**Background**

We are a small firm that builds timber machinery to order, one cell per customer and about 40 a year. Sawmills ask us for a palletizing cell: a robot arm with a vacuum gripper that takes pine boards from a chain station and stacks them. People lift these boards by hand today.

Our shop saws, cuts, folds, welds, mills, turns, paints and assembles. Within reach are foundries for sand, investment and die casting, a forge, plastics moulders, printing bureaus, extruders, gear cutters, hardeners, spring makers and an electronics assembler.

**Goals**

- Stack 20 boards a minute, each 885 × 255 × 18 mm and about 2 kg.
- Hold ten boards ready, in two groups of five, laid on by hand about 1 m above the floor.
- Keep at least five boards rejected by the mill's grading scanner apart, and stack them separately later.
- A cracked or missing board must not make the others fall.
- Carry 210 kg, tool included. Some customers will later fit heavier tools, or tools that tilt boards on edge.

**Constraints**

- Stack centres lie 1.9 m from the arm's axis. Stacks start on a 150 mm pallet and end 1.5 m above the floor.
- The arm must serve stacks all round it. Where a fence stands close, its sweep must be limited mechanically (ISO 10218-1).
- Tool interface: ISO 9409-1-125-6-M10.
- Supply: 400 V three-phase, air at 6 bar. The control cabinet and the interlocked fence are separate.
- The station fits a floor area of 3.0 × 3.0 m.
- The cell weighs at most 2.5 t. The arm, without its tool, comes off in one lift with a 1.25 t hoist.
- Two-shift duty indoors, in sawdust: IP54.
- Manufacturing cost: at most €70,000 a cell, without cabinet and fence.

# The design

**What the boards and the 210 kg ask for**

Four boards weigh 8 kg, so the heavier tools to come size the arm. I take the load's centre as 0.3 m beyond the flange. The gripper, about 100 kg, counts within the 210 kg.

The gripper reaches about 0.6 m below the wrist centre. The wrist therefore works between 0.77 m (first layer) and 2.1 m (top layer). A 520 mm pedestal puts the shoulder at 1.39 m, near the middle.

**Arm, gantry or four-axis palletizer**

| Option | At the brief's limits | Verdict |
|---|---|---|
| Gantry | Pick and stack centres lie about 3.5 m apart; with a 1.5 m gripper it spans 5 m | Serves one line, not stacks all round |
| Four-axis arm with levelling links | Enough for flat boards | Can't tilt boards on edge |
| Six-axis serial arm | 1,190 mm lower arm, 1,010 mm forearm offset by 350 mm | Chosen |

The wrist centre reaches 420 + 1,190 sin 80° + 1,069 = 2,661 mm at the shoulder's 80° limit. The first layer at 1.9 m needs 71° of lean.

**Holding the shoulder up**

At full reach with the flange down, the load alone gives 210 × 9.81 × 2.24 = 4.6 kN m. With the arm's own weight I estimate 8.8 kN m, against a reducer rated at 7.0.

- A counterweight giving 2.3 kN m at 0.5 m weighs 470 kg. The arm would then weigh about 1.4 t, too much for the 1.25 t hoist.
- A spring balancer weighs about 85 kg. At full lean it pulls with about 8.3 kN on a 0.274 m lever: 2.3 kN m. The shoulder then needs about 6.5 kN m.

Four nested springs share one barrel. The slimmest is only 560 mm long when free, so that it doesn't buckle.

**Six bought drives**

Three wrist motors behind the elbow would lighten the wrist, but need concentric shafts and bevel gears of our own. The cost aim rules that out at 40 a year. Each joint gets a catalogue cycloidal reducer, whose bearings carry the joint (at the bend together with a ball bearing on the far side), and a motor close to it. Only the swing has gears of ours, a 22:78 spur pair, which leaves its centre free for cables.

| Axis | Static need, kN m | Motor × ratio, before losses | Rated / peak, kN m | Speed |
|---|---|---|---|---|
| Swing | none | 24 N m × 51 × 78/22 = 4.3 | 3.1 / 9.0 | 120°/s |
| Shoulder | 6.5 | 45 × 201 = 9.0 | 7.0 / 17.5 | 105°/s |
| Elbow | 2.2 load + 0.9 arm (estimate) = 3.1 | 24 × 211 = 5.1 | 3.72 / 9.3 | 110°/s |
| Roll | 210 × 9.81 × 0.485 = 1.0 | 14.5 × 121 = 1.75 | 1.38 / 2.5 | 140°/s |
| Bend | 1.0 | 14 × 121 = 1.69 | 1.34 / 2.5 | 133°/s |
| Flange | small if centred | 8.6 × 111 = 0.95 | 0.72 / 1.5 | 200°/s |

At full reach and load I estimate 2,600 kg m² about the swing, so its peak torque gives 9,000 / 2,600 = 3.5 rad/s².

In a hard shoulder stop I estimate 17.5 from the reducer, 2.3 from the balancer and 5 from weight and inertia at the shoulder's 0.42 m offset: about 25 kN m on the base. Over one diagonal of its feet that is 25 / 0.606 / 2 = 21 kN for each M20 screw, well under its preload, about 130 kN even in class 8.8. The swing reducer's bearings see the same tilting moment, which its supplier must confirm.

**A full turn and its stop**

A fixed swing stop would cost part of the circle. A dog on the turntable therefore pushes a buffered pin, which slides 14.5° either way in a slot in the base. It is meant to catch the arm 3° past half a turn. Eight M16 seats round half of the turntable take further dogs where a fence is near. Shoulder and elbow have cast lugs that meet buffered pins. At 105°/s the load alone brings ½ × 210 × 2.24² × 1.83² = 1.76 kJ to the shoulder's pin, or 176 kN over the 10 mm its buffer can give. That pin is too weak and must be strengthened; the elbow's, of the same size, has to be worked out.

**One gripper, four separate vacuums**

One large foam pad on one circuit can't put down a single reject. Four heads with a circuit each can. Each head has 12 cells of 574 mm²; at only 0.2 bar of vacuum it holds 12 × 574 × 0.02 = 138 N, against a 20 N board. A 1.5 mm restrictor in each cell limits what a crack lets in.

The 1,480 × 1,260 mm frame is bolted from slotted profile, so the heads can slide along its cross beams to suit other boards.

**Two lanes, one above the other**

A reject lane beside the main one would widen the station from 2.5 to about 3.4 m. It lies underneath instead, with its tail standing out behind, where the arm can reach it. It holds six boards and runs backward to return them.

On the upper lane, pusher dogs every 22 links (349 mm) keep the rows spaced. The heads take rows 1 and 3; one pitch of feed brings rows 2 and 4. In a jam a clutch slips at 120 N m, so the dogs push with 120 / 0.043 = 2.8 kN. The board stops are screwed to seats welded on the top tube, and the front rail lies 8 mm below the boards. If one stop took the whole push, its seat would see 2,800 × 96 / 5,210 = 52 MPa at its foot.

The chains feed while the arm is away, and it returns straight to the pick. If it waited for them, a cycle that stacks three boards and sorts out one would last about 10 s, so only 18 would be stacked a minute. I plan 1.4 s to pick, 2.0 s to the stack, 1.6 s there, 1.1 s to the reject lane, 1.6 s there and 1.1 s back: 8.8 s. With little more than the gripper on the arm at 1.9 m, I estimate 1,500 kg m² about the swing, so its peak torque gives 6 rad/s². The 82° to the reject lane then take 82 / 120 + 2.09 / 6 = 1.03 s, and the way back is shorter.

**Pieces at 40 a year**

| Pieces | Material | Process, and what it asks |
|---|---|---|
| Base, turntable, lower arm, tilting body, balancer barrel, near bracket | Ductile iron | Sand casting: cored rooms, draft, 3 mm stock on machined faces |
| Elbow housing, forearm tube, wrist housing, covers | A356 | Sand casting; lighter where the lever is long |
| Roll motor housing, balancer caps, gripper adapter | 6061 | Turned |
| Manifold, centre plate, suction chambers | 6061 | Milled |
| Gripper beams | 6063 | Sawn profile |
| Tool flange, pins | 42CrMo4 | Turned |
| Roll shaft, conveyor shafts | C45 | Turned and ground; sawn bright bar with milled keyways |
| Swing gears | 16MnCr5 | Hobbed, case-hardened, ground |
| Balancer springs | Spring steel | Coiled, shot-peened, preset |
| Pedestal, station frame, guards | S235 | Sawn, cut or folded; frames welded |
| Cable clamps | PA12 | Powder printing; 240 harness clamp halves a year don't pay for a mould |

The tilting body is iron although it sits at the wrist. The M10 screws that carry the bend torque reach only 14 mm into its wall, too little in cast aluminium for class 12.9 screws. Their friction holds about 8 × 50 kN × 0.15 × 0.043 m = 2.6 kN m, barely above the 2.5 peak, so a dowel shares it.

**Cables and sawdust**

The lines rise through the swing's centre, cross the shoulder in a conduit and run inside the lower arm and roll shaft. They are held on both sides of each joint that they cross. The roll is the hardest case: 350° over 0.6 m is 583° a metre, and the cable bears 720°. Air and signals leave the wrist on the bend axis, so their loop keeps its length.

With the lower arm upright or leaning back, the shoulder conduit hangs low enough to touch a side rail 1 m long on the station's right, over about 45° of swing. The conduit is 900 mm long, and at full rear lean its ends are 264 mm apart. Even as a hairpin of that width it reaches only 307 + (900 − 415) / 2 + 132 + 27 = 709 mm from the swing's axis. The side rails are therefore 470 mm long and end 0.73 m from that axis, with their rear posts welded to the side tubes.

Six covers over electrical rooms press 5 mm foam gaskets to 3.5 mm; the connector box and the bend motor's cover have liquid gasket. Grease rooms have O-rings, lip seals or liquid gasket.

**Building it and taking it apart**

1. Weld and coat pedestal and station frame. Level the station and fit its shafts, gear motors, chains and guards.
2. Join base, swing reducer and turntable, and set them on the pedestal.
3. Add shoulder reducer, lower arm and balancer.
4. Add the elbow, the roll motor, the roll reducer and the wrist. Roll motor and wrist are built on the bench.
5. Bolt on the gripper.
6. Zero each axis with a gauge on two pins.

A collar on the balancer's rod keeps the springs caged when a cap comes off. Two jacking screws free the crank pin. One M24 eye bolt, good for 1.8 t, lifts the arm with its elbow folded.

**Check against the brief**

What must change, above and below, isn't drawn yet in the model that follows; the larger reducers and the stronger stops of swing and shoulder hold up its release.

| Target | Verdict |
|---|---|
| 210 kg | Missed in part. Flange down, the elbow needs 3.1 of its rated 3.72 kN m, and roll and bend at most 1.0 of 1.34. The shoulder's 6.5 of 7.0 rests on an estimated arm weight, so it isn't shown to hold. With the tool held out level at full reach, the elbow needs about 4.1 kN m and the shoulder about 7.5: over rated, under peak, so only briefly. Both joints need larger reducers, rated well above 4.1 and 7.5 kN m, and castings to suit; their weight and cost have to be worked into the sums, and the motors checked, as their 5.1 and 9.0 kN m leave less than a fifth for losses. The swing reducer's tilting moment is still to be confirmed |
| Tilting tools, ISO flange | Met: six axes, 125 mm circle |
| 20 boards a minute | To be tested. When every cycle holds a reject, three boards must be stacked in 3 × 60 / 20 = 9 s; the planned 8.8 s leave little to spare and have to be timed. Cycles without a reject stack four and are shorter |
| Ten boards, 1 m high | Met: two groups of five, 1,000 mm up |
| Five rejects | Met: six take 6 × 255 = 1,530 mm of a 2,405 mm lane |
| Cracked or missing board | To be tested |
| Stacks at 1.9 m, 150 mm to 1.5 m | Met for reach over the stack's centre: 71° of lean at most, limit 80°. At that limit the wrist gets 0.37 m past the centre on the first layer; the stacking pattern must still be checked against this. At the first layer the forearm hangs plumb, so the roll and flange axes line up; the arm must come down there with its roll held still |
| All round | Met: the swing turns 360° |
| Sweep limited | Missed: the seats are there, but the extra dogs are still to be designed for each fence, and the stop pin is too weak. At full speed and load the arm brings ½ × 2,600 × 2.09² = 5.7 kJ; over the 10 mm that the buffer can give at most, that is 5,700 / 0.01 = 570 kN on a pin held by one M16 screw. Pin, buffer and dogs need more travel and strength to stop the arm, and must then be tried |
| Station 3.0 × 3.0 m | Met: 2.5 × 2.7 m |
| 2.5 t; 1.25 t lift | About 2.1 t and 1.0 t by estimate; to be weighed |
| 400 V, 6 bar | 400 V met: all motors are made for it. The ejectors are made for 6 bar; what the 10 mm air line loses has yet to be worked out |
| IP54 | To be tested |
| Two-shift duty | Not shown: the life of reducers, bearings and seals has to be worked out for the planned cycle |
| €70,000 | Not costed, which must be done before release; catalogue drives, sand castings and sawn or cut station parts serve it |

A weak spot that stays open:

- Each trip to the lowest layer swings the spring stress by about 420 MPa, slightly above the 400 I trust for endless life. Usual cycles swing it by 260. Either the springs are redrawn for a swing below 400, or the coiler must say after how many such trips the set is replaced, before a spring breaks and throws its load on the shoulder.

design.py (build123d, millimetres) builds the pieces and their assembly, and ends with product, the parts list, where each made piece names the folder of its shop programs. Part 1 of 8:

FILE: design.py
"""Timber palletizing cell: a six-axis arm of 210 kg payload on a pedestal, a vacuum gripper and a chain station."""

import math
from bisect import bisect
from collections import defaultdict, namedtuple
from contextlib import contextmanager
from functools import cache, wraps
from itertools import accumulate

from build123d import *


# ---------------------------------------------------------------- axes and pose
PEDESTAL_H = 520
SHOULDER_OUT, SHOULDER_UP = 420, 870
LOWER_ARM, ELBOW_OFFSET, FOREARM, WRIST_LENGTH = 1190, 350, 1010, 185
SWING, LEAN, DIP = 215, 24, 49  # turntable from +x, lower arm from upright, forearm below level
SHOULDER_RANGE = (-60, 80)  # from upright
BOX_DIP = 14  # the elbow's box below level

# ---------------------------------------------------------------- fits and fasteners
PLAY, PRESS, RING_PRESS = 0.04, 0.03, 0.02  # off a piloted shaft; on a pressed one; off the seat of a pressed outer ring
PILOT_PLAY, SPIGOT_PLAY = 0.1, 0.16  # off a pilot in a milled bore, and off a large one; drives are centred with a dial gauge before their screws are tightened
DRIVE_FIT = 0.06  # on a pin or bush that only its fit holds (H7/u6)
BUSH_PLAY = 0.1  # in a bush's bore as sold; pressing it in takes up to half
LEAD_IN, STOCK = 0.5, 3  # chamfer; machining stock of castings
PITCH = {3: 0.5, 4: 0.7, 5: 0.8, 6: 1, 8: 1.25, 10: 1.5, 12: 1.75, 16: 2, 20: 2.5, 24: 3}
FINE_PITCH = {12: 1, 20: 1.5, 24: 2}  # of the dog switch and the board sensors; of hose fittings and suction plungers; of the rod end, ISO 12240-4
TAP_DRILL = {3: 2.5, 4: 3.3, 5: 4.2, 6: 5, 8: 6.8, 10: 8.5, 12: 10.2, 16: 14, 20: 17.5, 24: 21}
CLEARANCE = {3: 3.4, 4: 4.5, 5: 5.5, 6: 6.6, 8: 9, 10: 11, 12: 13.5, 16: 17.5, 20: 22}
COUNTERBORE = {3: 6.5, 4: 8, 5: 10, 6: 11, 8: 15, 10: 18, 12: 20, 16: 26, 20: 33}
HEAD = {3: (5.5, 2.5), 4: (7, 3), 5: (8.5, 4), 6: (10, 5), 8: (13, 6), 10: (16, 8), 12: (18, 10), 16: (24, 14), 20: (30, 17)}  # ISO 4762: head, key
NUT = {6: (10, 5.2), 10: (16, 8.4), 20: (30, 18)}  # ISO 4032: across flats, height
Washer = namedtuple("Washer", "sold_as outside bore thickness")
WASHERS = {
    "Washer M4": Washer("ISO7089 M4", 9, 4.3, 0.8), "Washer M5": Washer("ISO7089 M5", 10, 5.3, 1), "Washer M6": Washer("ISO7089 M6", 12, 6.4, 1.6),
    "Washer M8": Washer("hardened washer ISO 7092 M8", 15, 8.4, 1.6), "Washer M10": Washer("hardened clamping washer DIN 6340 M10", 28, 10.5, 4), "Washer M16": Washer("ISO7089 M16", 30, 17, 3),
    "Wide washer M8": Washer("wide washer DIN 440 M8", 28, 9, 3),
}
Pin = namedtuple("Pin", "name d length")
DOWEL, LARGE_DOWEL = Pin("Dowel", 10, 20), Pin("Large dowel", 16, 40)  # ISO 2338, half in each piece
DOWEL_SLOT = 4
COLLAR_PIN = Pin("Collar pin", 10, 60)
ZERO_HOLE = (6, 8)  # diameter, depth
COVER_WALL, COVER_STOCK, COVER_SEAT = 5, 2, 9  # of the cast covers: wall, stock on the joint face, and the flange over the gasket
RIVET_NUT = {6: (9, 12.5), 8: (11, 13.5), 10: (13, 16)}  # flush, knurled: hole, length once set; the bulge behind the wall is left off
DRILL_POINT = 0.3  # of the diameter, at 118 degrees
TOOLING_D = 9  # holes by which a casting is screwed to its fixture; those that lead into an electrical room are tapped M10 and plugged
GASKET_T, GASKET_FITTED = 5, 3.5  # closed-cell foam: free, and in the rebate of its cover, whose rim stops on the casting

# ---------------------------------------------------------------- bought drives
# Flanges: 180 with a 114.3 spigot on a circle of 200; IEC 60072 FF165 and FF115. end: the thread in the shaft's end and its depth, DIN 332
Servo = namedtuple("Servo", "name frame length flange pilot pcd m shaft shaft_length key end kg")
SERVO_FITTINGS = "with shaft seal, 24 V brake and absolute encoder"
LARGE_SERVO = Servo(f"AC servo motor 180 mm 400 V 7 kW 45 Nm, 4000 rpm at most, {SERVO_FITTINGS}", 180, 290, 18, 114.3, 200, 12, 35, 65, 10, (12, 28), 29)
MEDIUM_SERVO = Servo(f"AC servo motor 138 mm 400 V 5 kW 24 Nm, 4500 rpm at most, {SERVO_FITTINGS}", 138, 320, 16, 130, 165, 10, 24, 50, 8, (8, 19), 20)
SMALL_SERVO = Servo(f"AC servo motor 108 mm 400 V 2.7 kW 8.6 Nm, 6000 rpm at most, {SERVO_FITTINGS}", 108, 175, 12, 95, 115, 8, 16, 30, 5, (5, 12.5), 7)
SERVO_SPIGOT, STATOR_SHARE, BRAKE_SHARE = 3, 0.6, 0.8
SERVO_CAN_D, SERVO_CAN_STEP = 144, (3, 80, -105)  # the 138 frame is a round can; the panel sunk in its side: depth, degrees wide, middle
# A reducer stands on its carrier's face. flange: diameter, from, to. Each is named by its rated torque, and bears 2.5 times that in starting and stopping.
Reducer = namedtuple("Reducer", "name ratio height carrier body flange case_from input kg")
SWING_RV = Reducer("hollow cycloidal reducer 51:1 4900 Nm", 51, 150, 270, 316, (390, 118, 140), 8, 112, 78)
SHOULDER_RV = Reducer("cycloidal reducer 201:1 7000 Nm", 201, 140, 296, 340, (392, 95, 125), 8, 55, 96)
ELBOW_RV = Reducer("cycloidal reducer 211:1 3720 Nm", 211, 120, 216, 250, (296, 72, 97), 8, 40, 44)
ROLL_RV = Reducer("hollow cycloidal reducer 121:1 1400 Nm, tilting moment 3400 Nm, case sealed at both ends", 121, 76, 152, 180, (224, 50, 76), 6, 76, 17)
BEND_RV = Reducer("cycloidal reducer 121:1 1400 Nm, tilting moment 2800 Nm, sealed at both ends and greased for life", 121, 68, 140, 176, (208, 44, 62), 6, 44, 13)
FLANGE_RV = Reducer("cycloidal reducer 111:1 800 Nm", 111, 65, 120, 160, (188, 41, 59), 6, 28, 9.3)
ORING_CORD = 3
Ball = namedtuple("Ball", "name bore outside width")
ROLL_BEARING, TRUNNION_BEARING = Ball("sealed ball bearing 6912", 60, 85, 13), Ball("sealed ball bearing 6913", 65, 90, 13)
Seal = namedtuple("Seal", "bore outside width")
TUBE_SEAL, SHOULDER_SEAL, ELBOW_SEAL, ROLL_SEAL, ROD_WIPER = Seal(70, 90, 10), Seal(55, 72, 8), Seal(40, 62, 8), Seal(56, 72, 8), Seal(40, 50, 8)

# ---------------------------------------------------------------- pedestal
FOOT_PLATE, TOP_PLATE = (395, 190), (345, 160)  # half the width, half a straight side
PLATE_T, COLUMN_D, COLUMN_WALL = 50, 508, 10
RIB_COUNT, RIB_T, RIB_TOP, RIB_FOOT = 12, 15, 80, 105
FOOT_SEAT = 2  # depth of the milled seats under the base's feet
ANCHOR_PCD, ANCHOR_D = 700, 22

# ---------------------------------------------------------------- base
SKIRT_D, SKIRT_FROM, SKIRT_TO, BASE_WALL = 524, 42, 150, 15
NECK_D, NECK_BORE, NECK_TOP = 350, 322, 339
DECK_UNDER, DECK_TOP, PILOT_DEPTH = 205, 235, 4
FOOT_REACH, FOOT_W, FOOT_H, FOOT_BOLT_AT, FOOT_BOLT_SIDE = 340, 124, 34, 303, 24
BASE_RIBS, DRAIN_AT = 28, 234
WINDOW_FACE, WINDOW_Z, WINDOW = 276, 96, (170, 66)  # the way to the connector box
CONNECTOR_BOX, PANEL_T, BOX_LID_LAND = (230, 104, 170), 3, 7
CABLE_TUBE_D, CABLE_TUBE_BORE = 70, 62
# The swing's end stop: a dog on the turntable pushes a buffered pin along a curved slot in the base's shelf, so that it stops 3 degrees past half a turn either way
SWING_STOP, SWING_STOP_TRAVEL = (244, -25), 14.5  # radius, angle from the turntable's front as drawn; degrees to each side
SWING_MIDDLE = -15  # of its range, from the pose as drawn
SHELF_TOP, SHELF_T, SHELF_REACH, SHELF_HALF = 319, 30, 292, 114
SLIDER, SLIDER_FOOT, SLIDER_PLAY = (44, 12, 12), (64, 54, 12), (0.3, 1)  # across, degrees along, corner; its foot's width, length and height; play in the slot and under the shelf

# ---------------------------------------------------------------- turntable
DISC_D, DISC_SKIRT, DISC_TOP = 416, 348, 430
SWING_DOG, SWING_DOG_ANGLE = (262, 40, 425), SWING_STOP[1] + 180 - SWING_MIDDLE  # reach, width, top
DOG_SEATS, DOG_SEAT_Z = [-22.5 * k for k in range(8)], 396  # M16, for further dogs that cut the sweep down toward a fence
GEAR_ROOM_D, GEAR_ROOM_TOP = 216, 413
SWING_MODULE, SWING_PINION_Z, SWING_WHEEL_Z, SWING_GEAR_W, SWING_GEAR_AT = 2.5, 22, 78, 22, 387
SWING_WHEEL_BORE, SWING_MOTOR_ANGLE, SWING_MOTOR_SEAT = 80, 68, 448
SWING_PINION_W, SWING_PINION_HUB_D, SWING_PINION_BORE = SWING_GEAR_W + 2, 40, MEDIUM_SERVO.shaft + PLAY / 2  # it slides on over its key, and an end screw draws it to the shoulder
HUB_R, CHEEK_FAR, CHEEK_NEAR, CHEEK_WALL = 212, -45, 42, 16
CHEEK = [(SHOULDER_OUT, SHOULDER_UP, HUB_R), (205, 725, 80), (150, 420, 25), (182, 420, 25)]
BACKBONE = [(290, 535, 30), (-270, 565, 30), (-330, 565, 30), (-330, 500, 30), (-170, 440, 28), (175, 440, 28)]
BACKBONE_FAR, BACKBONE_NEAR, CABLE_NOTCH = -172, -48, 150
BRACKET_SEATS = {"Near": [(-262, 572), (-338, 572), (-318, 492), (-250, 492)], "Far": [(-44, 556), (-116, 556), (-116, 488), (-44, 488)]}
BRACKET_PINS = {"Near": [(-300, 572), (-284, 492)], "Far": [(-80, 556), (-80, 488)]}  # dowels
BACKBONE_CLAMP = (20, -130, 586)
HATCH_BOSS, HATCH_BOSS_FROM, HATCH_FACE = [(296, 582, 92), (226, 492, 22), (366, 492, 22)], -24, 100
CHEEK_BLOCK, CHEEK_BLOCK_FACE = (160, 610, 236, 776, 18), 78  # beside the boss: corners and their radius
HATCH_AT, HATCH_D, HATCH_OPENING, HATCH_T, HATCH_GRIP = (296, 574), 140, 92, 12, (14, 62, 12)
CAP_D, CAP_CROWN_D, CAP_RIM, CAP_H = 336, 236, 14, 38

# ---------------------------------------------------------------- lower arm: x along it, y forward, z toward the near side
ARM_NEAR, ARM_PARTING, ARM_FAR, ARM_WALL = -65, -100, -196, 14
ARM_FULLNESS = (4.5, 2.3)
ARM_ROWS = [(x, y0, y1, ARM_FAR, ARM_NEAR - 2, ARM_FULLNESS, ARM_PARTING) for x, y0, y1 in (
    (-20, -178, 172), (90, -212, 158), (200, -230, 138), (380, -228, 116), (620, -222, 95), (880, -214, 82), (1010, -205, 92), (1110, -180, 118), (1200, -146, 140))]
FOOT_R, HEAD_R = 194, 162
SHOULDER_FACE, ELBOW_FACE = -125, -112  # the carriers' faces
SHOULDER_MOTOR_SEAT, ELBOW_MOTOR_SEAT = -155, -146
ARM_HOLES, ARM_HOLE_D = [(423, -22), (684, -26)], 115
ARM_WINDOWS, ARM_WINDOW = [(400, -70), (820, -66)], (170, 84)  # for the harness
ARM_CLAMPS, CLAMP_SEAT, CLAMP_SPAN = [(262, -70), (958, -62)], -200, 96
CLAMP_HALF, CABLE_GRIP = 15, 0.5  # height of each half of a clamp; what clamps and grommets take off a cable's diameter
POWER_D, SIGNAL_D, TRUNK_D, BUS_D, AIR_D, WRIST_POWER_D, WRIST_SIGNAL_D, HOSE_D = 12, 7, 16, 8, 10, 9, 5, 20
LANES = {"shoulder signal": (38, SIGNAL_D), "shoulder power": (27, POWER_D), "elbow signal": (15, SIGNAL_D), "elbow power": (4, POWER_D), "trunk": (-12, TRUNK_D), "bus": (-26, BUS_D), "air": (-37, AIR_D)}  # across a clamp
# All lines are torsion cable for 720 degrees of twist a metre, held on both sides of each joint: they twist over 0.75 m in the swing, 0.6 m in the roll and 0.4 m in the bend
TUBE_LANES = {"trunk": (None, TRUNK_D), "bus": (5, BUS_D), "air": (60, AIR_D), "swing power": (190, POWER_D), "shoulder power": (240, POWER_D), "elbow power": (290, POWER_D),
              "swing signal": (150, SIGNAL_D), "shoulder signal": (120, SIGNAL_D), "elbow signal": (330, SIGNAL_D)}  # angles round the trunk in the cable tube
LEAD_LANES = {"air": (-30, AIR_D), "bend signal": (-18, WRIST_SIGNAL_D), "flange signal": (-9, WRIST_SIGNAL_D), "gripper": (0, WRIST_SIGNAL_D), "flange power": (12, WRIST_POWER_D), "bend power": (25, WRIST_POWER_D)}
ROLL_LANES = {"air": (-3, 7.5), "flange power": (1, -4), "flange signal": (-9, -9), "gripper": (-10, -2), "bend power": (12, 4), "bend signal": (11, -7)}  # in the roll shaft and the wrist's bush
GROOVE_LANES, WINDOW_BUSH, EARTH_LANE, EARTH_D = ((-5, WRIST_POWER_D), (6, WRIST_SIGNAL_D)), (10, 18), (-66, -15), 5  # the bush: behind the window's face, depth; 6 mm2
LEAD_CLAMP_AT, LEAD_CLAMP_SPAN = (259, -212, 4), 100  # over the elbow's board
Clip = namedtuple("Clip", "bore m reach")
CLIP, CLIP_T = Clip(POWER_D + SIGNAL_D, 6, 20), 2
# Across the shoulder the lines run in a corrugated conduit NW48, 900 long between its holders, which bows clear of motor and balancer at every lean
CONDUIT_D, HOLDER_H, HOLDER_L, HOLDER_SPAN = 54, 48, 36, 80
TURRET_HOLDER, ARM_HOLDER = (32, -282, 566), (112, -168, CLAMP_SEAT)
ARM_PAD, ARM_RECESS = (215, -94, 275, 25), (910, -90, 990, 16)  # on the near face: for the type plate, and under the elbow
ARM_THREADS = [(342, -140), (362, 58), (487, -156), (726, -154), (965, -136), (1001, -150)]  # M6, for the user's brackets
ARM_EDGE_THREADS, ARM_STRIP, ARM_STRIP_AT = [(535, 101), (747, 87)], (300, 24), (850, -219, 2.5)  # on its front edge; a raised strip on its rear edge: middle and slant
ARM_TOOLING = [(250, 60), (250, -170), (550, 40), (550, -170), (940, 30), (940, -160)]
CRANK, CRANK_ANGLE, CRANK_FACE, CRANK_PIN_D = 296, -81, -156, 30
# The arm is lifted by one eye bolt DIN 580 M24 (1,800 kg) in the lower arm's head, with the elbow folded and the lower arm leaning 8 degrees back: its 990 kg then hang 1.3 m under the eye
LIFT_M, LIFT_SEAT, LIFT_Z, LIFT_BOSS_D, LIFT_FACE_D = 24, 168, -127, 64, 54  # thread; its seat from the elbow's axis and across the arm; boss and milled face
# End stops: lugs on the arm meet a buffered pin on the turntable and one on the elbow, 1.3 to 3 degrees past the controller's limits. Each: radius, angle
SHOULDER_STOP, ELBOW_STOP = (240, 101), (205, -50)
STOP_LUG_ANGLES = ((-94, 95), (-109, 104))  # at the foot and at the head
STOP_PIN_H, STOP_SPIGOT, STOP_BOSS, BUFFER = 70, (25, 14), (56, 42), (60, 40, 50)  # diameter and depth of spigot and boss; the buffer's outside, bore and length
REAR_OVERRUN, BALANCER_ROOM = 4, 3  # degrees past the shoulder's rear limit with the buffer squeezed flat; what is then left between lower arm and balancer

# ---------------------------------------------------------------- balancer: z along the rod
TRUNNION_OUT, TRUNNION_UP, BALANCER_SIDE = -374, 829, -175
BARREL_D, BARREL_BORE, BARREL_RIM, BARREL_REAR, BARREL_FRONT, BARREL_PCD = 272, 248, 284, -215, 315, 266
BOSS_FACE, BRACKET_IN, BRACKET_T = 144, 150, 30
ROD_D, ROD_END_LENGTH, PISTON_T, PISTON_AT_REST, ROD_BUSH_L = 40, 75, 20, -212, 50
BARREL_CAP_T, COLLAR, COLLAR_GAP = 30, (70, 24), 1.5  # the collar lands on the front cap before the piston reaches the rear one, so the springs stay caged when crank pin or caps come off
JACK_M, JACK_PCD = 16, 90  # two jacking screws in the rear cap push the piston out until the crank pin is free
TRUNNION_SPIGOT = (25, 4)  # diameter, depth
Spring = namedtuple("Spring", "outside wire coils free seat")  # seat: how high its step stands on piston and front cap
SPRING_STEP, SPRING_FREE, CORE_SPRING_FREE = 4, 680, 560  # the slim core spring is shorter, so that it doesn't buckle
# Silicon-chromium wire to EN 10270-2, shot-peened and preset by the coiler, simplified. A usual cycle swings it by 260 MPa and one to the floor by 420; full lean takes it to 845
SPRINGS = {  # to EN 13906-1, wound right- and left-hand in turn: 16 N/mm together, 2.6 kN at rest and 8.3 kN at full lean
    "Outer spring": Spring(237, 14, 5.1, SPRING_FREE, 0), "Middle spring": Spring(186, 11, 6.5, SPRING_FREE - 2 * SPRING_STEP, SPRING_STEP),
    "Inner spring": Spring(152, 9, 7.8, SPRING_FREE - 4 * SPRING_STEP, 2 * SPRING_STEP), "Core spring": Spring(118, 7, 9.9, CORE_SPRING_FREE, 3 * SPRING_STEP)}
BARREL_SEAM, BARREL_SEAM_ANGLE, BARREL_SEAM_THREADS = (24, 3), 20, (-130, 70, 140, 240)  # width, height
BARREL_TOP_BOSS = (32, 10, 60)  # M10: diameter, height, place
BRACKET_CROWN, BRACKET_TOP = 16, [(146, -4, 26), (0, 0, 42)]  # the near bracket's bevelled face; its top corners, from the trunnion

# ---------------------------------------------------------------- elbow: x forward, y down, z toward the near side
ELBOW_HUB_R, ELBOW_FAR, ELBOW_DECK, BOX_NEAR, ELBOW_WALL = 160, -58, 30, 90, 14
BOX_FRONT, BOX_REAR, BOX_TOP, BOX_BOTTOM, BOX_SLANT = 440, 180, -296, 18, 75
SIDE_COVER_H, SIDE_COVER_RIM, SIDE_CREASE = 58, 10, (-112, 24)  # the crease: its place, and how far the lower facet falls from it
SIDE_RIM = [(438, 16), (182, 16), (182, -256), (220, -290), (438, -290)]
SIDE_CROWN = [(434, -30), (266, -30), (266, -200), (304, -254), (434, -254)]
LID_AT, LID_HALF, LID_WEDGE = (205, 12), 46, [(88, -8, 12), (84, 16, 12), (-84, 36, 12), (-118, -8, 12)]  # along the box and up from it
DRUM_AT, DRUM_YAW = (100, -135, 57), 54  # the middle of its front, and how far its axis is turned from the box's toward the near side
DRUM_D, DRUM_WAIST_D, DRUM_FOOT_D, DRUM_STEP, DRUM_L, DRUM_WALL = 316, 300, 276, 52, 127, 6
DRUM_LID_D, DRUM_LID_T, DRUM_LID_SUNK, DRUM_MOUTH, DRUM_FLOOR = 296, 3, 7, 266, 9
NECK_R, NECK_Y, NECK_RING, NECK_EDGE = 118, -70, (244, 492, 508), -34  # the ring: diameter, from, to; the edge: where the neck ends, over the forearm's line
NOSE_D, NOSE_BORE, NOSE_FACE, NOSE_END, NECK_MEETS = 232, 184, 540, 796, 578  # behind the wrist centre
NOSE_TAIL_D, NOSE_TAIL_UP, NOSE_TAPER, NOSE_WALL = 212, 5, (580, 620), 10  # behind its seat it narrows, least on top
NOSE_THREADS = [(-64, 706), (-50, 693), (-13, 572), (-57, 572), (-77, 572), (-62, 630), (-42, 669)]  # M5, for the user's brackets: angle, place
NOSE_SLOT = (-56, 527, 12, 4)  # across the roll motor's flange: angle, place, width, depth
DRUM_VENT, DRUM_VENTS, DRUM_HOLES = (42, 9), [(-14, 54), (22, 54)], [(-44, 112), (-18, 114), (2, 108), (20, 116), (66, 84), (-36, 18)]  # angle, place
SIDE_COVER_HOLES, COVER_HOLE = [(350, -242), (280, -178), (424, -122)], (6, 1.5)  # blind: diameter, depth
BATTERY_BOX = (216, 336, 106, -12, 88)  # x from, to; depth; z from, to
BATTERY_LOBE, BATTERY_DIMPLES = (-146, -46, -30, 2, 76), [(42, 92), (44, 14)]  # on its rear side: corners and depth; on its near face
LUG_EYE, LUG_EYE_D = (432, 62), 22  # by which the elbow alone is lifted
SIDE_WINDOW, DRUM_WINDOW, LID_WINDOW, BATTERY_WINDOW = (217, -270, 403, -12, 20), (84, -246, 150, -190, 20), (-8, -22, 58, 22, 18), (-25, -36, 25, 36, 12)  # corners and their radius
LID_OPENING = (-92, -30, -20, 30, 14)  # for its core
SIDE_SEAT_TO = 441  # the nose is flat under the side cover
BOARD, BOARD_HOLES, BOARD_T = (120, 80), (110, 70), 1.6
BOARD_PLUGS, PLUG_H = {0: (-38, -32), 1: (0, -32), 2: (38, -32), "supply": (0, 32), "brakes": (-29, 32), "battery": (-43, 32), "gripper": (36, 32)}, 7  # three axes along one edge
BOARD_AT, BOARD_SEAT = (280, -212), -34

# ---------------------------------------------------------------- roll drive: distances behind the wrist centre
ROLL_DECK, ROLL_FLANGE_T = 532, 54
ROLL_CAP_D, ROLL_CAP_SEAT, ROLL_CAP_T = 100, 70, 14  # the seat: on the reducer's carrier, from its face
STATOR_D, STATOR_BORE, STATOR_AT, STATOR_L = 160, 100, 564, 76
SHIELD_AT, SHIELD_T, ROLL_BRAKE_L, ROLL_END = 648, 18, 30, 722
ROLL_SHAFT_BORE, ROLL_SHAFT_END_D, ROTOR_SEAT_D, GUIDE_BORE = 47, 56, 66, 40
ROLL_SHAFT_REACH, ROLL_RING_AT, ROLL_RING_BORE = 42, 36, 55  # into the reducer's input: the shaft's end, and the O-ring that shuts the keyed joint off from the dry bore
ROLL_SEAL_TRACK = (ROLL_DECK - 2, ROLL_DECK + 6)  # the shaft is hardened under the seal's lip: from, to

# ---------------------------------------------------------------- forearm and wrist: x forward from the wrist centre, y down, z toward the near side
TUBE_D, TUBE_WALL, TUBE_FRONT, TUBE_REAR, TUBE_FLANGE_D, TUBE_FLANGE_T = 176, 10, 220, 456, 224, 14
TUBE_THREADS = [(-60, 369), (-60, 326), (-68, 342), (-11, 345), (3, 345), (20, 325), (-5, 402), (-43, 252), (-72, 232), (-34, 238), (-20, 232)]  # M5, for the user's brackets: angle, place
WRIST_SEAT, TUBE_SPIGOT_D, TUBE_WEB_T, TUBE_WEB_BORE, TUBE_PCD = 224, 162, 18, 104, 130
FORK_FAR, FORK_NEAR, TILT_HALF, NEAR_FACE, FAR_FACE, THROAT_R, WRIST_WALL = -79, 97, 74, 130, -112, 134, 12
HEAD_FLAT, HEAD_CHIN = 116, 122  # from the bend axis to the head's facets; those of fork, tilting body and covers lie flush with the flange down
NEAR_ARM = [(0, HEAD_CHIN), *((DIP + 45 * k, HEAD_FLAT) for k in range(3)), (180, 146), *((-DIP - 45 * k, HEAD_FLAT) for k in (2, 1, 0))]  # each facet: its angle and distance
FAR_ARM = [(0, 0, 84), (-156, 0, 46)]
FLARE = [(-218, 87, -87, 87, (2, 2)), (-196, 87.5, -92, 97, (2.2, 2.1)), (-166, 92, -103, 118, (2.8, 2.3)), (-130, 100, -108, 128, (4, 2.5)), (-92, 107, -108, 128, (5.5, 2.5)), (-50, 110, -108, 128, (7, 2.5))]  # x, half height, far, near, fullness
FLARE_FLAT = (-58, 206, 86)  # for a label: angle, place, radius
BEND_RANGE = 125
BEND_STATOR, BEND_STATOR_AT, BEND_ROTOR, BEND_HUB_AT, BEND_HUB_WEB = (190, 140, 34), 147, (138, 118, 28), 144, 6  # outside, bore, length
BEND_BRAKE, BEND_ENCODER, BEND_MAGNET, BEND_INPUT_D, BEND_INPUT_KEY, BEND_INPUT_END = (100, 46, 30), (38, 12), (10, 3), 20, 6, 173
WRIST_BUSH, CABLE_SLOT_W, LEAD_SLOT_W = (48, 38, 16), 28, 22
MOTOR_COVER_H, MOTOR_COVER_RIM, MOTOR_COVER_BEVEL, MOTOR_COVER_ROOF = 66, 38, 22, 7
MOTOR_COVER_MARKS = (-4, -2, 153, 22, 28)  # six rivet holes for a plate: their middle, angle and pitches
MOTOR_COVER_HOLES = [(62, -44), (-42, 72), (-84, 30), (30, -78)]
FRONT_DIMPLES, TILT_COVER_DIMPLES = [(54, 52), (54, 84), (30, 12)], [(-135, -24, 8), (-135, 4, 14), (-135, 24, 76), (-135, -30, 40)]  # along their facet and across the head
TILT_REAR, TILT_FRONT, TILT_WALL, FLANGE_MOTOR_SEAT = -48, 100, 14, 70
TILT_TAPER, TILT_SKIRT_BORE = (-42, 18), 208  # the far side's bevel: where it starts, and how deep it is; the skirt hides the bend reducer
TILT_NECK_D, TILT_NOSE_FROM, LEAD_GROOVE = 154, 91.5, (24, 67)  # the groove for the flange motor's leads: width, floor
TRUNNION_BORE, BEND_PILOT = 36, (156, 4)  # cored through both walls; the collar round the bend reducer's carrier: outside, height
TOOL_FLANGE_D, TOOL_PCD, TOOL_PILOT = 160, 125, 80  # ISO 9409-1-125-6-M10

# ---------------------------------------------------------------- gripper: z down from the tool flange is negative
UNION_D, UNION_H = 218, 54
MANIFOLD, MANIFOLD_T, GALLERY_D = (444, 200), 42, 16
END_BLOCK, MANIFOLD_RIDGE, MANIFOLD_BEVEL = (150, -22, 34), (112, 52), 6  # from its inner side, underside, top; from its inner side, top
GALLERY_Z, SIDE_PORT_Z, TOP_PORT_X = 17, -8, 180
GALLERY_SEAL, GALLERY_SEAL_DEPTH, LEAD_HOLE_AT = 22, 2.3, 28  # O-ring under the union, squeezed 23%; ways for the slip ring's leads
ADAPTER_D, ADAPTER_H, ADAPTER_FOOT_D, ADAPTER_FOOT_T = 190, 73, 236, 12
CENTRE_PLATE, CENTRE_PLATE_T, POST_AT, POST_D = (440, 270), 25, (180, 66), 42
FRAME, BEAM_W, BEAM_H, SLOT_AT, SLOT = (1480, 1260), 40, 100, 29, (8.2, 4, 18, 11)  # slot: mouth, lip, width, depth
CROSS_BEAMS, INNER_BEAM_AT, END_CAP_T = (315, 395), 110, 4
HEAD_AT, HEAD_BRACKET, HEAD_BRACKET_T, STEM_L = 360, (120, 70), 10, 60
CHAMBER, CHAMBER_T, FOAM_PLATE, FOAM_PLATE_T, FOAM_T = (96, 230), 28, (112, 250), 6, 20
CHAMBER_ROOF, FOAM_SQUEEZE = 20, 6
SUCTION_CELLS = (30, 34, 2, 6)  # pitch across, pitch along, columns, rows
RESTRICTOR_D = 1.5  # one to a cell, so that a crack or a wane edge takes little of a head's vacuum
EJECTOR = (120, 220, 46)
SIDE_INLET_LEAN = 45  # the inlet of the lower hose leans toward the manifold, so that the hose comes down in one wide arc

# ---------------------------------------------------------------- station: x from its middle, y back from its front
STATION_AT = (-1532, -1150)
TUBE, TUBE_T = 80, 4
POST_X, POST_Y, POST_FROM, POST_TO, LOW_RAIL = 965, (70, 880, 1690), 100, 910, 202
HEAD_POST, HEAD_POST_TOP, SIDE_RAIL_H, SIDE_RAIL_END = 90, 1085, 50, 560  # the side rails end out of the shoulder conduit's reach
RAIL_POST_Y, RAIL_CAP_Y = 480, 280
SUB_X, SUB_POST, SUB_Y, SUB_TOP, SUB_RAIL_Z = 570, 70, (-80, 2290), 790, 594
SUB_BEAM, SUB_DECK, SUB_FRONT = (1450, 150, 150), 282, -190
CENTRE_POST_Y, CENTRE_POST_DEPTH, CENTRE_POST_TOP, CENTRE_HEAD = -152, 50, 840, (176, 130)
LASER_STEM, STEM_CLAMP_AT, LINE_LASER, BOARD_SENSORS_AT, LANE_SENSOR = (30, 130), 92, (56, 36, 28), 53, (56, 68, 26)  # diameter, length; over the cap; sizes; beside the stem; sizes
SPROCKET_R, CHAIN_H, CHAIN_LAP, CHAIN_W, SHAFT_D = 43, 12, 4, 16, 30
CHAIN_PITCH, SPROCKET_TEETH, LANE_LINKS, LOWER_LINKS, DRIVE_LINKS, DOG_LINKS, DOG = 15.875, 17, 220, 320, 38, 22, (12, 16)  # ISO 606 10B; a dog's thickness and height
BOARD_LEVEL, TIMBER, TIMBER_ROWS, TIMBER_FIRST, TIMBER_PITCH, TIMBER_GAP = 1000, (885, 255, 18), 5, 34, DOG_LINKS * CHAIN_PITCH, 30
LANE_SPAN, LOWER_SPAN, DRIVE_SPAN = ((links - SPROCKET_TEETH) / 2 * CHAIN_PITCH for links in (LANE_LINKS, LOWER_LINKS, DRIVE_LINKS))  # from shaft to shaft
SUPPORTS_AT, SUPPORT_UNDER, GUIDE_AT, STRIP_SCREWS = (190, 850, 1510), 15, 70, (100, 635)  # behind and under a head shaft; along a guide: the first, and their pitch
# The upper lane presents the boards, each in front of a pair of dogs. The lower one takes the boards that the scanner sorts out: the arm lays them on its tail,
# which stands out behind the upper lane, and it carries them forward to its stops, six in a row
Lane = namedtuple("Lane", "chains y z span supports guide strip")  # y and z: of its head shaft
UPPER_LANE = Lane((-660, -250, 250, 660), 130, BOARD_LEVEL - CHAIN_H - SPROCKET_R, LANE_SPAN, SUPPORTS_AT, "Chain guide", "Wear strip")
LOWER_LANE = Lane((-400, 400), SUB_Y[0], 710, LOWER_SPAN, (*SUPPORTS_AT, SUPPORTS_AT[-1] + LOWER_SPAN - LANE_SPAN), "Lower guide", "Lower wear strip")
STOP_ARM_AT, STOP_ARM_TOP, LANE_STOP_H = 295, 880, 112
NIP_GUARD, NIP_GUARD_LIP, COLLARS_AT = (64, 62, 104), (26, 45), (-636, -460, 460)  # width, before the shaft, height; length, angle
BRACE_BAR_Z, BRACES_AT, BRACE_W = 456, (470, 515), 34
DRIVE_CHAIN_X, UPPER_DRIVE_Y, UPPER_DRIVE_END = -840, 200, -1190
SLIP_TORQUE = 120  # N m: in a jam the dogs push with 2.8 kN at most
STRIP_T, STRIP_RIB, STRIP_SLOT = 12, (9, 6), 6  # the chain's rollers run on the rib; all holes but the first are slots, in which the strip grows
TAKE_UP, TAKE_UP_SIDE, TAKE_UP_END, TAKE_UP_BLOCK_FROM = (-5, 25), 12.5, 100, -20  # travel; places beside and behind an idler
SHAFT_KEY, SPROCKET_KEY_L, GEARMOTOR_KEY_L = (8, 7, 4), 32, 63  # DIN 6885: width, height, depth in the shaft; lengths
SIDE_GUIDE_AT, SIDE_GUIDE_Z = 467, 780
GUARD_TOP, GUARD_T, GUARD_FLANGE, RAIL_T, RAIL_H, RAIL_FLANGE, STOPS_AT = 780, 3, 27, 4, 75, 40, (123, 787)
RAIL_TOP = BOARD_LEVEL - 8  # the boards pass over it
STATION_PLATE_T, FOOT_STUD = 10, (20, 120)
SENSOR_AIM, SCANNER_AIM = 24, -25  # from level: at the front boards' edges, and at the second row's top
DOG_SWITCH_GAP, DOG_SWITCH_L, SWITCH_PLATE_OFF = 2.5, 50, 20  # from the dog; its length; its plate behind its face
BEARING_SPAN, BEARING_FLANGE_T, BEARING_HOLE_D = 117, 13, 16  # UCFL 206

# ================================================================ frames
BASE = Pos(0, 0, PEDESTAL_H - FOOT_SEAT)
TURRET = BASE * Rot(0, 0, SWING)  # x forward, y toward the near side, z up
SHOULDER = TURRET * Pos(SHOULDER_OUT, 0, SHOULDER_UP) * Rot(-90, 0, 0)
ARM = SHOULDER * Rot(0, 0, LEAN - 90)
ARM_HEAD = ARM * Pos(LOWER_ARM, 0, 0)
ELBOW = ARM_HEAD * Rot(0, 0, 90 - LEAN + BOX_DIP)
WRIST = ELBOW * Rot(0, 0, DIP - BOX_DIP) * Pos(FOREARM, -ELBOW_OFFSET, 0)
ROLL = WRIST * Rot(0, -90, 0)  # z back along the forearm, x toward the near side
TILT = WRIST * Rot(0, 0, 90 - DIP)
FLANGE = TILT * Rot(0, 90, 0)  # z out through the tool flange
TOOL = Pos((FLANGE * Pos(0, 0, WRIST_LENGTH)).position)
STATION = Pos(*STATION_AT, 0)
FLIP = Rot(180, 0, 0)
SIDE = Rot(90, 0, 0)  # a sketch in x and z; its normal is -y
BACKWARD = Rot(-90, 0, 0)  # z along +y
HERE = Location()


def up(z):
    return Pos(0, 0, z)


def polar(radius, angle):
    return Pos(radius * math.cos(math.radians(angle)), radius * math.sin(math.radians(angle)), 0)


def radial(frame, radius, angle, z):
    """A place on a round face, with z pointing out of it."""
    return frame * up(z) * Rot(0, 0, angle) * Rot(0, 90, 0) * up(radius)


def within(frame, place):
    """A place of the product, in a piece's own coordinates."""
    return frame.inverse() * place


def direction(place):
    return Plane(place).z_dir


# ================================================================ sketches and features
CUT = Mode.SUBTRACT
FEATURES = {}  # for each piece, the table of what is machined
_table = []
Hole = namedtuple("Hole", "place d depth tap tap_depth ream through pitch", defaults=[0])  # along -z of its place
Recess = namedtuple("Recess", "place shape height mouth")  # up from the floor at its place; shape: a diameter or a face
Turned = namedtuple("Turned", "points")  # radius and z, round the half section


def piece(make):
    """Builds a piece once, and keeps its table of machined features."""
    @cache
    @wraps(make)
    def build(*sizes):
        _table.clear()
        shape = make(*sizes)
        FEATURES[shape] = list(_table)
        return shape
    return build


def belt(circles, grow=0):
    """The face inside a line drawn anticlockwise round circles (x, y, radius); a negative radius is a hollow corner."""
    rounds = [(Vector(x, y), r + grow) for x, y, r in circles]
    normals = []
    for (a, ra), (b, rb) in zip(rounds, rounds[1:] + rounds[:1]):
        angle = math.atan2((b - a).Y, (b - a).X) - math.acos((ra - rb) / (b - a).length)
        normals.append(Vector(math.cos(angle), math.sin(angle)))
    edges = []
    for k, (centre, r) in enumerate(rounds):
        came, goes, (onward, r_next) = normals[k - 1], normals[k], rounds[(k + 1) % len(rounds)]
        edges.append(Edge.make_tangent_arc(centre + came * r, Vector(-came.Y, came.X), centre + goes * r))
        edges.append(Edge.make_line(centre + goes * r, onward + goes * r_next))
    return Face(Wire(edges))


def corners(x0, y0, x1, y1, r):
    """The four circles of a rectangle with round corners."""
    return [(x1 - r, y1 - r, r), (x0 + r, y1 - r, r), (x0 + r, y0 + r, r), (x1 - r, y0 + r, r)]


def oblong(width, height, r):
    return belt(corners(-width / 2, -height / 2, width / 2, height / 2, r))


def kidney(radius, across, angle, r):
    """A piece of a ring about the origin, astride the x axis, with round corners."""
    inner, outer = ([polar(radius + side * across / 2, k * angle / 2).position for k in (-1, 0, 1)] for side in (-1, 1))
    face = Face(Wire([Edge.make_three_point_arc(*outer), Edge.make_line(outer[2], inner[2]), Edge.make_three_point_arc(*inner[::-1]), Edge.make_line(inner[0], outer[0])]))
    return face.fillet_2d(r, face.vertices())


def polygon(points):
    """A face through the points, with its normal along +z."""
    turning = sum(a[0] * b[1] - b[0] * a[1] for a, b in zip(points, [*points[1:], points[0]]))
    return Face(Wire.make_polygon([Vector(*p) for p in (points if turning > 0 else points[::-1])]))


def facets(sides, grow=0):
    """The outline inside lines (angle of the normal, distance), which follow one another anticlockwise."""
    lines = [(math.radians(angle), distance + grow) for angle, distance in sides]
    return polygon([((p * math.sin(b) - q * math.sin(a)) / math.sin(b - a), (q * math.cos(a) - p * math.cos(b)) / math.sin(b - a)) for (a, p), (b, q) in zip(lines, lines[1:] + lines[:1])]).outer_wire()


def faceted(sides, levels):
    """A solid through the facets at levels (z, grow)."""
    return Solid.make_loft([up(z) * facets(sides, grow) for z, grow in levels], ruled=True)


def disc(d):
    return Face(Wire.make_circle(d / 2))


def prism(face, z0, z1, on=HERE):
    return Solid.extrude((on * up(z0)) * face, direction(on) * (z1 - z0))


def slab(circles, levels, on=HERE, top=0, bottom=0):
    """A solid through the belt at levels (z, grow), its ends rounded by top and bottom."""
    solid = Solid.make_loft([up(z) * belt(circles, grow).outer_wire() for z, grow in levels], ruled=True)
    for radius, end in ((top, -1), (bottom, 0)):
        if radius:
            solid = solid.fillet(radius, solid.edges().group_by(Axis.Z)[end])
    return on * solid


def half_section(profile, edge=0):
    """Radius and z round a profile of (diameter, z[, chamfer]); edge breaks the other square outside corners."""
    points = [Vector(p[0] / 2, p[1]) for p in profile]
    sense = sum(a.cross(b).Z for a, b in zip(points, points[1:] + points[:1]))
    out = []
    for k, p in enumerate(points):
        before, after = (points[k - 1] - p).normalized(), (points[(k + 1) % len(points)] - p).normalized()
        outside_corner = after.cross(before).Z * sense > 0.9 * abs(sense) and p.X > 0
        size = profile[k][2] if len(profile[k]) > 2 else edge * outside_corner
        out += [p + before * size, p + after * size] if size else [p]
    return [(round(p.X, 4), round(p.Y, 4)) for p in out]


def spun(profile, on=HERE, edge=0):
    face = Face(Wire.make_polygon([Vector(r, 0, z) for r, z in half_section(profile, edge)]))
    return on * Solid.revolve(face, 360, Axis.Z)


def sleeve(outside, bore, z0, z1):
    return [(bore, z0), (outside, z0), (outside, z1), (bore, z1)]


def pad(face, z0, z1, on=HERE, mode=Mode.ADD):
    """Extrudes a sketch from z0 to z1."""
    extrude((on * up(z0)) * face, z1 - z0, dir=direction(on), mode=mode)


def turn(profile, edge=LEAD_IN):
    """Revolves a half section about z, with lead-in chamfers."""
    points = half_section(profile, edge)
    _table.append(Turned(points))
    revolve(Face(Wire.make_polygon([Vector(r, 0, z) for r, z in points])), Axis.Z)


def mill(place, shape, height, mouth=0):
    """A milled face, pocket or bore with its floor at the place; a bore has a lead-in at the height of its mouth."""
    _table.append(Recess(place, shape, height, mouth))
    if not isinstance(shape, (int, float)):
        pad(shape, 0, height, place, CUT)
    elif mouth:
        wide = shape + 2 * (LEAD_IN + 0.2)
        add(spun([(0, 0), (shape, 0), (shape, mouth - LEAD_IN), (wide, mouth + 0.2), (shape, mouth + 0.2), (shape, height), (0, height)], place), mode=CUT)
    else:
        pad(disc(shape), 0, height, place, CUT)


def drill(places, d, depth, through=True, ream=False, above=0):
    """Plain holes along -z of each place, begun a little above it where the face is rough."""
    _table.extend(Hole(p * up(above), d, depth + above, 0, 0, ream, through) for p in places)
    point = 0 if through else DRILL_POINT * d
    add([spun([(0, above), (d, above), (d, -depth), (0, -depth - point)], p) for p in places], mode=CUT)


def thread(places, m, depth, through=False, above=0, fine=False):
    """Tapped holes along -z of each place; a blind one is drilled three pitches deeper."""
    pitch = FINE_PITCH[m] if fine else PITCH[m]
    core, deep = m - pitch if fine else TAP_DRILL[m], depth + (0 if through else 3 * pitch)
    _table.extend(Hole(p * up(above), core, deep + above, m, depth + above, False, through, pitch) for p in places)
    floor = [(0, -depth)] if through else [(core, -depth), (core, -deep), (0, -deep - DRILL_POINT * core)]
    add([spun([(0, above), (m, above), (m, -depth), *floor], p) for p in places], mode=CUT)


def dowel_holes(places, frame, side=HERE, pin=DOWEL, through=0):
    """Reamed holes in the piece that stands at frame, under the places; with side=FLIP, over them. through: the wall's thickness."""
    drill([within(frame, p) * side for p in places], pin.d, through or pin.length / 2 + 1, bool(through), ream=True)


def dowel_slot(place, toward, frame, side=HERE, pin=DOWEL, through=0):
    """A milled slot that points at the pilot or dowel that locates the piece, so that its own dowel only clocks it."""
    deep = through + 0.5 if through else pin.length / 2 + 1
    floor = place * side * up(-deep)
    way = within(floor, toward).position
    ends = (polar(k * DOWEL_SLOT / 2, math.degrees(math.atan2(way.Y, way.X))).position for k in (-1, 1))
    mill(within(frame, floor), belt([(end.X, end.Y, (pin.d + PILOT_PLAY) / 2) for end in ends]), deep)


def hole_and_slot(places, frame, side=HERE, pin=DOWEL, through=0):
    """For a pair of dowels that stand in the other piece."""
    dowel_holes(places[:1], frame, side, pin, through)
    dowel_slot(places[1], places[0], frame, side, pin, through)


Bolts = namedtuple("Bolts", "m length grip places washer", defaults=[""])  # each place lies under a head or its washer, with z pointing out of it


def bolts(m, length, grip, on, spots):
    return Bolts(m, length, grip, [on * (spot if isinstance(spot, Location) else Pos(*spot, 0)) for spot in spots])


def washered(m, *sizes, kind="Washer"):
    """Screws with captive washers: on nylon and aluminium, on cable lugs, and over wide holes and slots."""
    return bolts(m, *sizes)._replace(washer=f"{kind} M{m}")


def circle(pcd, count, start=0):
    return [polar(pcd / 2, start + 360 * k / count) for k in range(count)]


def grid(width, height):
    return [(x * width / 2, y * height / 2) for x in (-1, 1) for y in (-1, 1)]


def clear(screws, frame, sunk=0, depth=None):
    """Clearance holes for these screws in the piece that stands at frame, counterbored by sunk."""
    places = [within(frame, p) for p in screws.places]
    if sunk:
        d = WASHERS[screws.washer].outside + 1 if screws.washer else COUNTERBORE[screws.m]
        _table.extend(Recess(p, d, sunk, 0) for p in places)
        add([prism(disc(d), 0, sunk, p) for p in places], mode=CUT)
    drill(places, CLEARANCE[screws.m], depth or screws.grip, above=0 if sunk else 1)


def tap(screws, frame, through=0, above=0):
    """The threads for these screws in the piece that stands at frame; through: the wall's thickness."""
    depth = through or screws.length - screws.grip + 2 * PITCH[screws.m]
    thread([within(frame, p) * up(-screws.grip) for p in screws.places], screws.m, depth, bool(through), above)


def hollow_cover(outer, room, screws, frame, reach, solid=()):
    """A cast cover: its outer body less its room, with a post at each screw."""
    posts = [prism(disc(COUNTERBORE[screws.m] + 2 * COVER_WALL), -screws.grip - COVER_STOCK, reach, within(frame, p)) for p in screws.places]
    add(outer)
    add(room.cut(*posts, *solid), mode=CUT)

def joint_face(outline, frame, gasket):
    """Faces a cover, and sinks the rebate for its gasket."""
    seat = within(frame, gasket.seat) * FLIP
    turned_over = lambda circles: [(x, -y, r) for x, y, r in circles[::-1]]
    mill(seat, belt(turned_over(outline), 4), COVER_STOCK + 1)
    mill(seat * up(-GASKET_FITTED), belt(turned_over(gasket.outline), 0.5), GASKET_FITTED)


Gasket = namedtuple("Gasket", "seat outline opening")


def window_gasket(seat, window, width=8):
    return Gasket(seat, [(x, y, r + width) for x, y, r in window], belt(window))


def plugged_holes(places, wall):
    thread(places, 10, wall, through=True)


def flank(module, teeth, backlash):
    """Radius and half angle up one flank of a 20 degree involute tooth."""
    pressure, r = math.radians(20), module * teeth / 2
    base, root, tip = r * math.cos(pressure), r - 1.25 * module, r + module
    involute = lambda a: math.tan(a) - a
    half = lambda at: (math.pi * module / 2 - backlash) / (2 * r) + involute(pressure) - involute(math.acos(min(base / at, 1)))
    start = root + 0.35 * module
    return [(root, half(start) + 0.3 * min(1, 36 / teeth) * module / root), *((at, half(at)) for at in (start + (tip - start) * k / 4 for k in range(5)))]


def toothed(side, teeth):
    """A gear's face from one flank, with a tooth on +x."""
    spot = lambda r, a: Vector(r * math.cos(a), r * math.sin(a))
    edges = []
    for k in range(teeth):
        middle, step = 2 * math.pi * k / teeth, 2 * math.pi / teeth
        rising, falling = [spot(r, middle - a) for r, a in side], [spot(r, middle + a) for r, a in side[::-1]]
        edges += [Edge.make_line(*rising[:2]), Edge.make_spline(rising[1:]), Edge.make_three_point_arc(rising[-1], spot(side[-1][0], middle), falling[0]),
                  Edge.make_spline(falling[:-1]), Edge.make_line(*falling[-2:]), Edge.make_line(falling[-1], spot(side[0][0], middle + step - side[0][1]))]
    return Face(Wire(edges))


BACKLASH = 0.08


def cut_teeth(module, teeth, width, hub=0):
    pad(toothed(flank(module, teeth, BACKLASH), teeth), -hub - 1, width + 1, mode=Mode.INTERSECT)


def key_top(shaft, key):
    return shaft / 2 + 0.4 * key


def keyway(shaft, key, z0, z1, on=HERE):
    """DIN 6885 keyway in a hub, on +x."""
    pad(polygon([(0, -key / 2), (key_top(shaft, key) + 0.2, -key / 2), (key_top(shaft, key) + 0.2, key / 2), (0, key / 2)]), z0, z1, on, CUT)


def section(x, y0, y1, z0, z1, fullness, mid, slope):
    """The outline across x: y0 to y1 wide at height mid, z0 to z1 high; both halves lean in from mid by slope, the draft."""
    y, half, edges = (y0 + y1) / 2, (y1 - y0) / 2, []
    for high, power in zip((z1 - mid, z0 - mid), fullness):
        lean = slope * abs(high)
        turns = [k * math.pi / 400 for k in range(401)]
        rise = [abs(math.sin(t)) ** (2 / power) if 0 < k < 400 else 0 for k, t in enumerate(turns)]
        fine = [Vector(x, y + (half - lean * r) * math.copysign(abs(math.cos(t)) ** (2 / power), math.cos(t)), mid + high * r) for t, r in zip(turns, rise)]
        run = [0, *accumulate((b - a).length for a, b in zip(fine, fine[1:]))]
        spots = [(bisect(run, s := run[-1] * k / 16) - 1, s) for k in range(1, 16)]
        points = [fine[0], *(fine[i] + (fine[i + 1] - fine[i]) * ((s - run[i]) / (run[i + 1] - run[i])) for i, s in spots), fine[-1]]
        ways = [Vector(0, -lean, way * high).normalized() * (run[-1] / 16) for way in (1, -1)]
        edges.append(Edge.make_spline(points, ways, parameters=list(range(17)), scale=False))
    return Wire(edges)


def lofted(rows, wall=0):
    """A smooth body along x through rows (x, y0, y1, z0, z1, fullness, mid); with a wall, the room inside it."""
    slope = math.tan(math.radians(3))
    return Solid.make_loft([section(x + wall / 2, y0 + wall, y1 - wall, z0 + wall, z1 - wall, n, mid - wall / 3, slope) for x, y0, y1, z0, z1, n, mid in rows])


# ================================================================ where the drives stand, and the screws that hold them
SWING_REDUCER = TURRET * up(DECK_TOP)
SWING_CENTRES = SWING_MODULE * (SWING_PINION_Z + SWING_WHEEL_Z) / 2
SWING_MOTOR = TURRET * polar(SWING_CENTRES, SWING_MOTOR_ANGLE) * up(SWING_MOTOR_SEAT) * FLIP * Rot(0, 0, 90)
SWING_WHEEL = TURRET * up(SWING_GEAR_AT) * Rot(0, 0, SWING_MOTOR_ANGLE + 180 / SWING_WHEEL_Z)
SWING_ROTOR = SWING_MOTOR * Rot(0, 0, 90 - SWING_MOTOR_ANGLE)
SWING_PINION_HUB = SWING_MOTOR_SEAT - SERVO_SPIGOT - SWING_GEAR_AT - SWING_GEAR_W - 1  # it reaches up to the shaft's shoulder
SWING_PINION = SWING_ROTOR * up(SERVO_SPIGOT + SWING_PINION_HUB)
SWING_PINION_BOLT = washered(8, 20, 1, SWING_ROTOR * up(MEDIUM_SERVO.shaft_length + 1), [(0, 0)], kind="Wide washer")
SHOULDER_REDUCER = ARM * up(SHOULDER_FACE)
SHOULDER_MOTOR = ARM * up(SHOULDER_MOTOR_SEAT)
ELBOW_REDUCER = ARM_HEAD * up(ELBOW_FACE)
ELBOW_MOTOR = ARM_HEAD * up(ELBOW_MOTOR_SEAT) * Rot(0, 0, 180)
ROLL_REDUCER = ROLL * up(ROLL_DECK) * FLIP
BEND_REDUCER = WRIST * up(TILT_HALF)
BEND_HUB, MOTOR_COVER = WRIST * up(BEND_HUB_AT), WRIST * up(NEAR_FACE)
MOTOR_ROOF = MOTOR_COVER * up(MOTOR_COVER_H - MOTOR_COVER_ROOF)  # brake and encoder hang under it
FLANGE_REDUCER = FLANGE * up(TILT_FRONT + FLANGE_RV.height) * FLIP
FLANGE_MOTOR = FLANGE * up(FLANGE_MOTOR_SEAT)


def servo_bolts(servo, at, length):
    return bolts(servo.m, length, servo.flange, at * up(-servo.flange) * FLIP, circle(servo.pcd, 4, 45))


def beside_corners(pcd, steps):
    """Places on a circle that leave a motor's corners free."""
    return [polar(pcd / 2, 90 * side + step) for side in range(4) for step in steps]


PEDESTAL_BOLTS = washered(10, 20, 0, SIDE * up(FOOT_PLATE[0]), [(x, PLATE_T / 2) for x in (-130, 130)])  # for the plant's earth straps
FOOT_ANGLES = (45, 135, 225, 315)
FOOT_BOLTS = bolts(20, 70, FOOT_H, BASE * up(FOOT_H), [Rot(0, 0, a) * Pos(FOOT_BOLT_AT, s * FOOT_BOLT_SIDE, 0) for a in FOOT_ANGLES for s in (-1, 1)])
FOOT_DOWELS = [BASE * Rot(0, 0, a) * Pos(270, 0, 0) for a in FOOT_ANGLES[::2]]
SWING_CARRIER_BOLTS = bolts(16, 55, DECK_TOP - DECK_UNDER, BASE * up(DECK_UNDER) * FLIP, circle(210, 12, 15))
SWING_CASE_BOLTS = bolts(12, 45, 22, SWING_REDUCER * up(SWING_RV.flange[1]) * FLIP, circle(356, 16, 11.25))
SWING_WHEEL_BOLTS = bolts(6, 25, 15, SWING_WHEEL * up(15), circle(96, 6))
CABLE_TUBE_BOLTS = bolts(6, 20, 8, BASE * up(DECK_UNDER - 8) * FLIP, circle(92, 4, 45))
EARTH_BOLT = washered(6, 8, 0, BASE * up(DECK_UNDER - 8) * FLIP, [(0, -46)])  # in the cable tube's bare flange
SWING_MOTOR_BOLTS = servo_bolts(MEDIUM_SERVO, SWING_MOTOR, 35)
OVER_GEAR_ROOM = [within(TURRET, at).position.Y < DISC_D / 4 for at in SWING_MOTOR_BOLTS.places]
SHOULDER_CASE_BOLTS = bolts(12, 55, 29, SHOULDER * up(29), circle(366, 16))
SHOULDER_CARRIER_BOLTS = bolts(16, 55, SHOULDER_FACE - SHOULDER_MOTOR_SEAT, SHOULDER_MOTOR * FLIP, beside_corners(256, (-20, 0, 20)))
SHOULDER_MOTOR_BOLTS = servo_bolts(LARGE_SERVO, SHOULDER_MOTOR, 35)
CAP = SHOULDER * up(CHEEK_NEAR)
CAP_BOLTS = bolts(8, 20, 7, CAP * up(7), circle(286, 10, 18))
HATCH = TURRET * Pos(HATCH_AT[0], HATCH_FACE, HATCH_AT[1]) * Rot(-90, 0, 0)
HATCH_BOLTS = bolts(6, 16, 5, HATCH * up(5), circle(118, 3, 30))
ELBOW_CASE_BOLTS = bolts(10, 45, 25, ELBOW * up(ELBOW_FACE + ELBOW_RV.flange[1]) * FLIP, circle(274, 16, 11.25))
ELBOW_CARRIER_BOLTS = bolts(12, 55, ELBOW_FACE - ELBOW_MOTOR_SEAT, ELBOW_MOTOR * FLIP, beside_corners(184, (-27, -9, 9, 27)))
ELBOW_DOWELS = [ELBOW_REDUCER * Pos(70, 0, 0)]  # with the pilot it clocks the carrier
ELBOW_MOTOR_BOLTS = servo_bolts(MEDIUM_SERVO, ELBOW_MOTOR, 35)
NOSE_BOLTS = bolts(10, 65, 43, ROLL * up(NOSE_FACE - 43) * FLIP, circle(207, 12, 15))
SHIELD_PCD = 171
SHIELD_BOLTS = bolts(5, 30, SHIELD_T, ROLL * up(SHIELD_AT + SHIELD_T), circle(SHIELD_PCD, 6, 30))
GUIDE_BOLTS = washered(4, 16, 5, ROLL * up(SHIELD_AT + SHIELD_T + 5), circle(SHIELD_PCD, 3))
ROLL_BRAKE_BOLTS = bolts(5, 40, ROLL_BRAKE_L, ROLL * up(SHIELD_AT + SHIELD_T + ROLL_BRAKE_L), circle(124, 3, 30))
ROLL_ENCODER = ROLL * up(SHIELD_AT + SHIELD_T + ROLL_BRAKE_L)
ROLL_ENCODER_BOLTS = bolts(3, 25, 16, ROLL_ENCODER * up(16), circle(86, 2))
ROLL_CARRIER_BOLTS = bolts(10, 75, 59, ROLL_REDUCER * up(59), circle(120, 12, 15))
ROLL_CAP = ROLL_REDUCER * up(ROLL_CAP_SEAT)
ROLL_CAP_BOLTS = bolts(4, 25, ROLL_CAP_T, ROLL_CAP * up(ROLL_CAP_T), circle(88, 3))
TUBE_REAR_BOLTS = washered(8, 35, TUBE_FLANGE_T, ROLL * up(TUBE_REAR - TUBE_FLANGE_T) * FLIP, circle(202, 12))
TUBE_FRONT_BOLTS = washered(8, 35, TUBE_WEB_T, ROLL * up(WRIST_SEAT + TUBE_WEB_T), circle(TUBE_PCD, 10, 18))
TUBE_DOWELS = [ROLL * Pos(TUBE_PCD / 2, 0, WRIST_SEAT)]  # with the spigot it clocks the wrist, and shares the roll torque with the screws
BEND_CASE_BOLTS = bolts(8, 35, 18, BEND_REDUCER * up(BEND_RV.flange[2]), circle(192, 12, 15))
BEND_CARRIER_BOLTS = bolts(10, 70, 56, TILT * up(TILT_HALF + 56), circle(86, 8, 22.5))
BEND_DOWELS = [TILT * up(TILT_HALF) * polar(43, 90)]  # with the pilot it clocks the tilting body, and shares the peak torque with the screws
BEND_HUB_BOLTS = bolts(5, 16, BEND_HUB_WEB, BEND_HUB * up(BEND_HUB_WEB), circle(32, 6, 30))
BEND_BRAKE_BOLTS = bolts(4, 10, 3, MOTOR_ROOF * up(3), circle(84, 3))
BEND_ENCODER_BOLTS = bolts(3, 8, 3, MOTOR_ROOF * up(3), circle(26, 2, 153))
MOTOR_COVER_BOLTS = bolts(5, 40, 27, MOTOR_COVER * up(27), [polar(115, side * a) for a in (22, 71.5, 116.5, 162) for side in (-1, 1)])
CABLE_COVER = WRIST * up(FAR_FACE) * FLIP
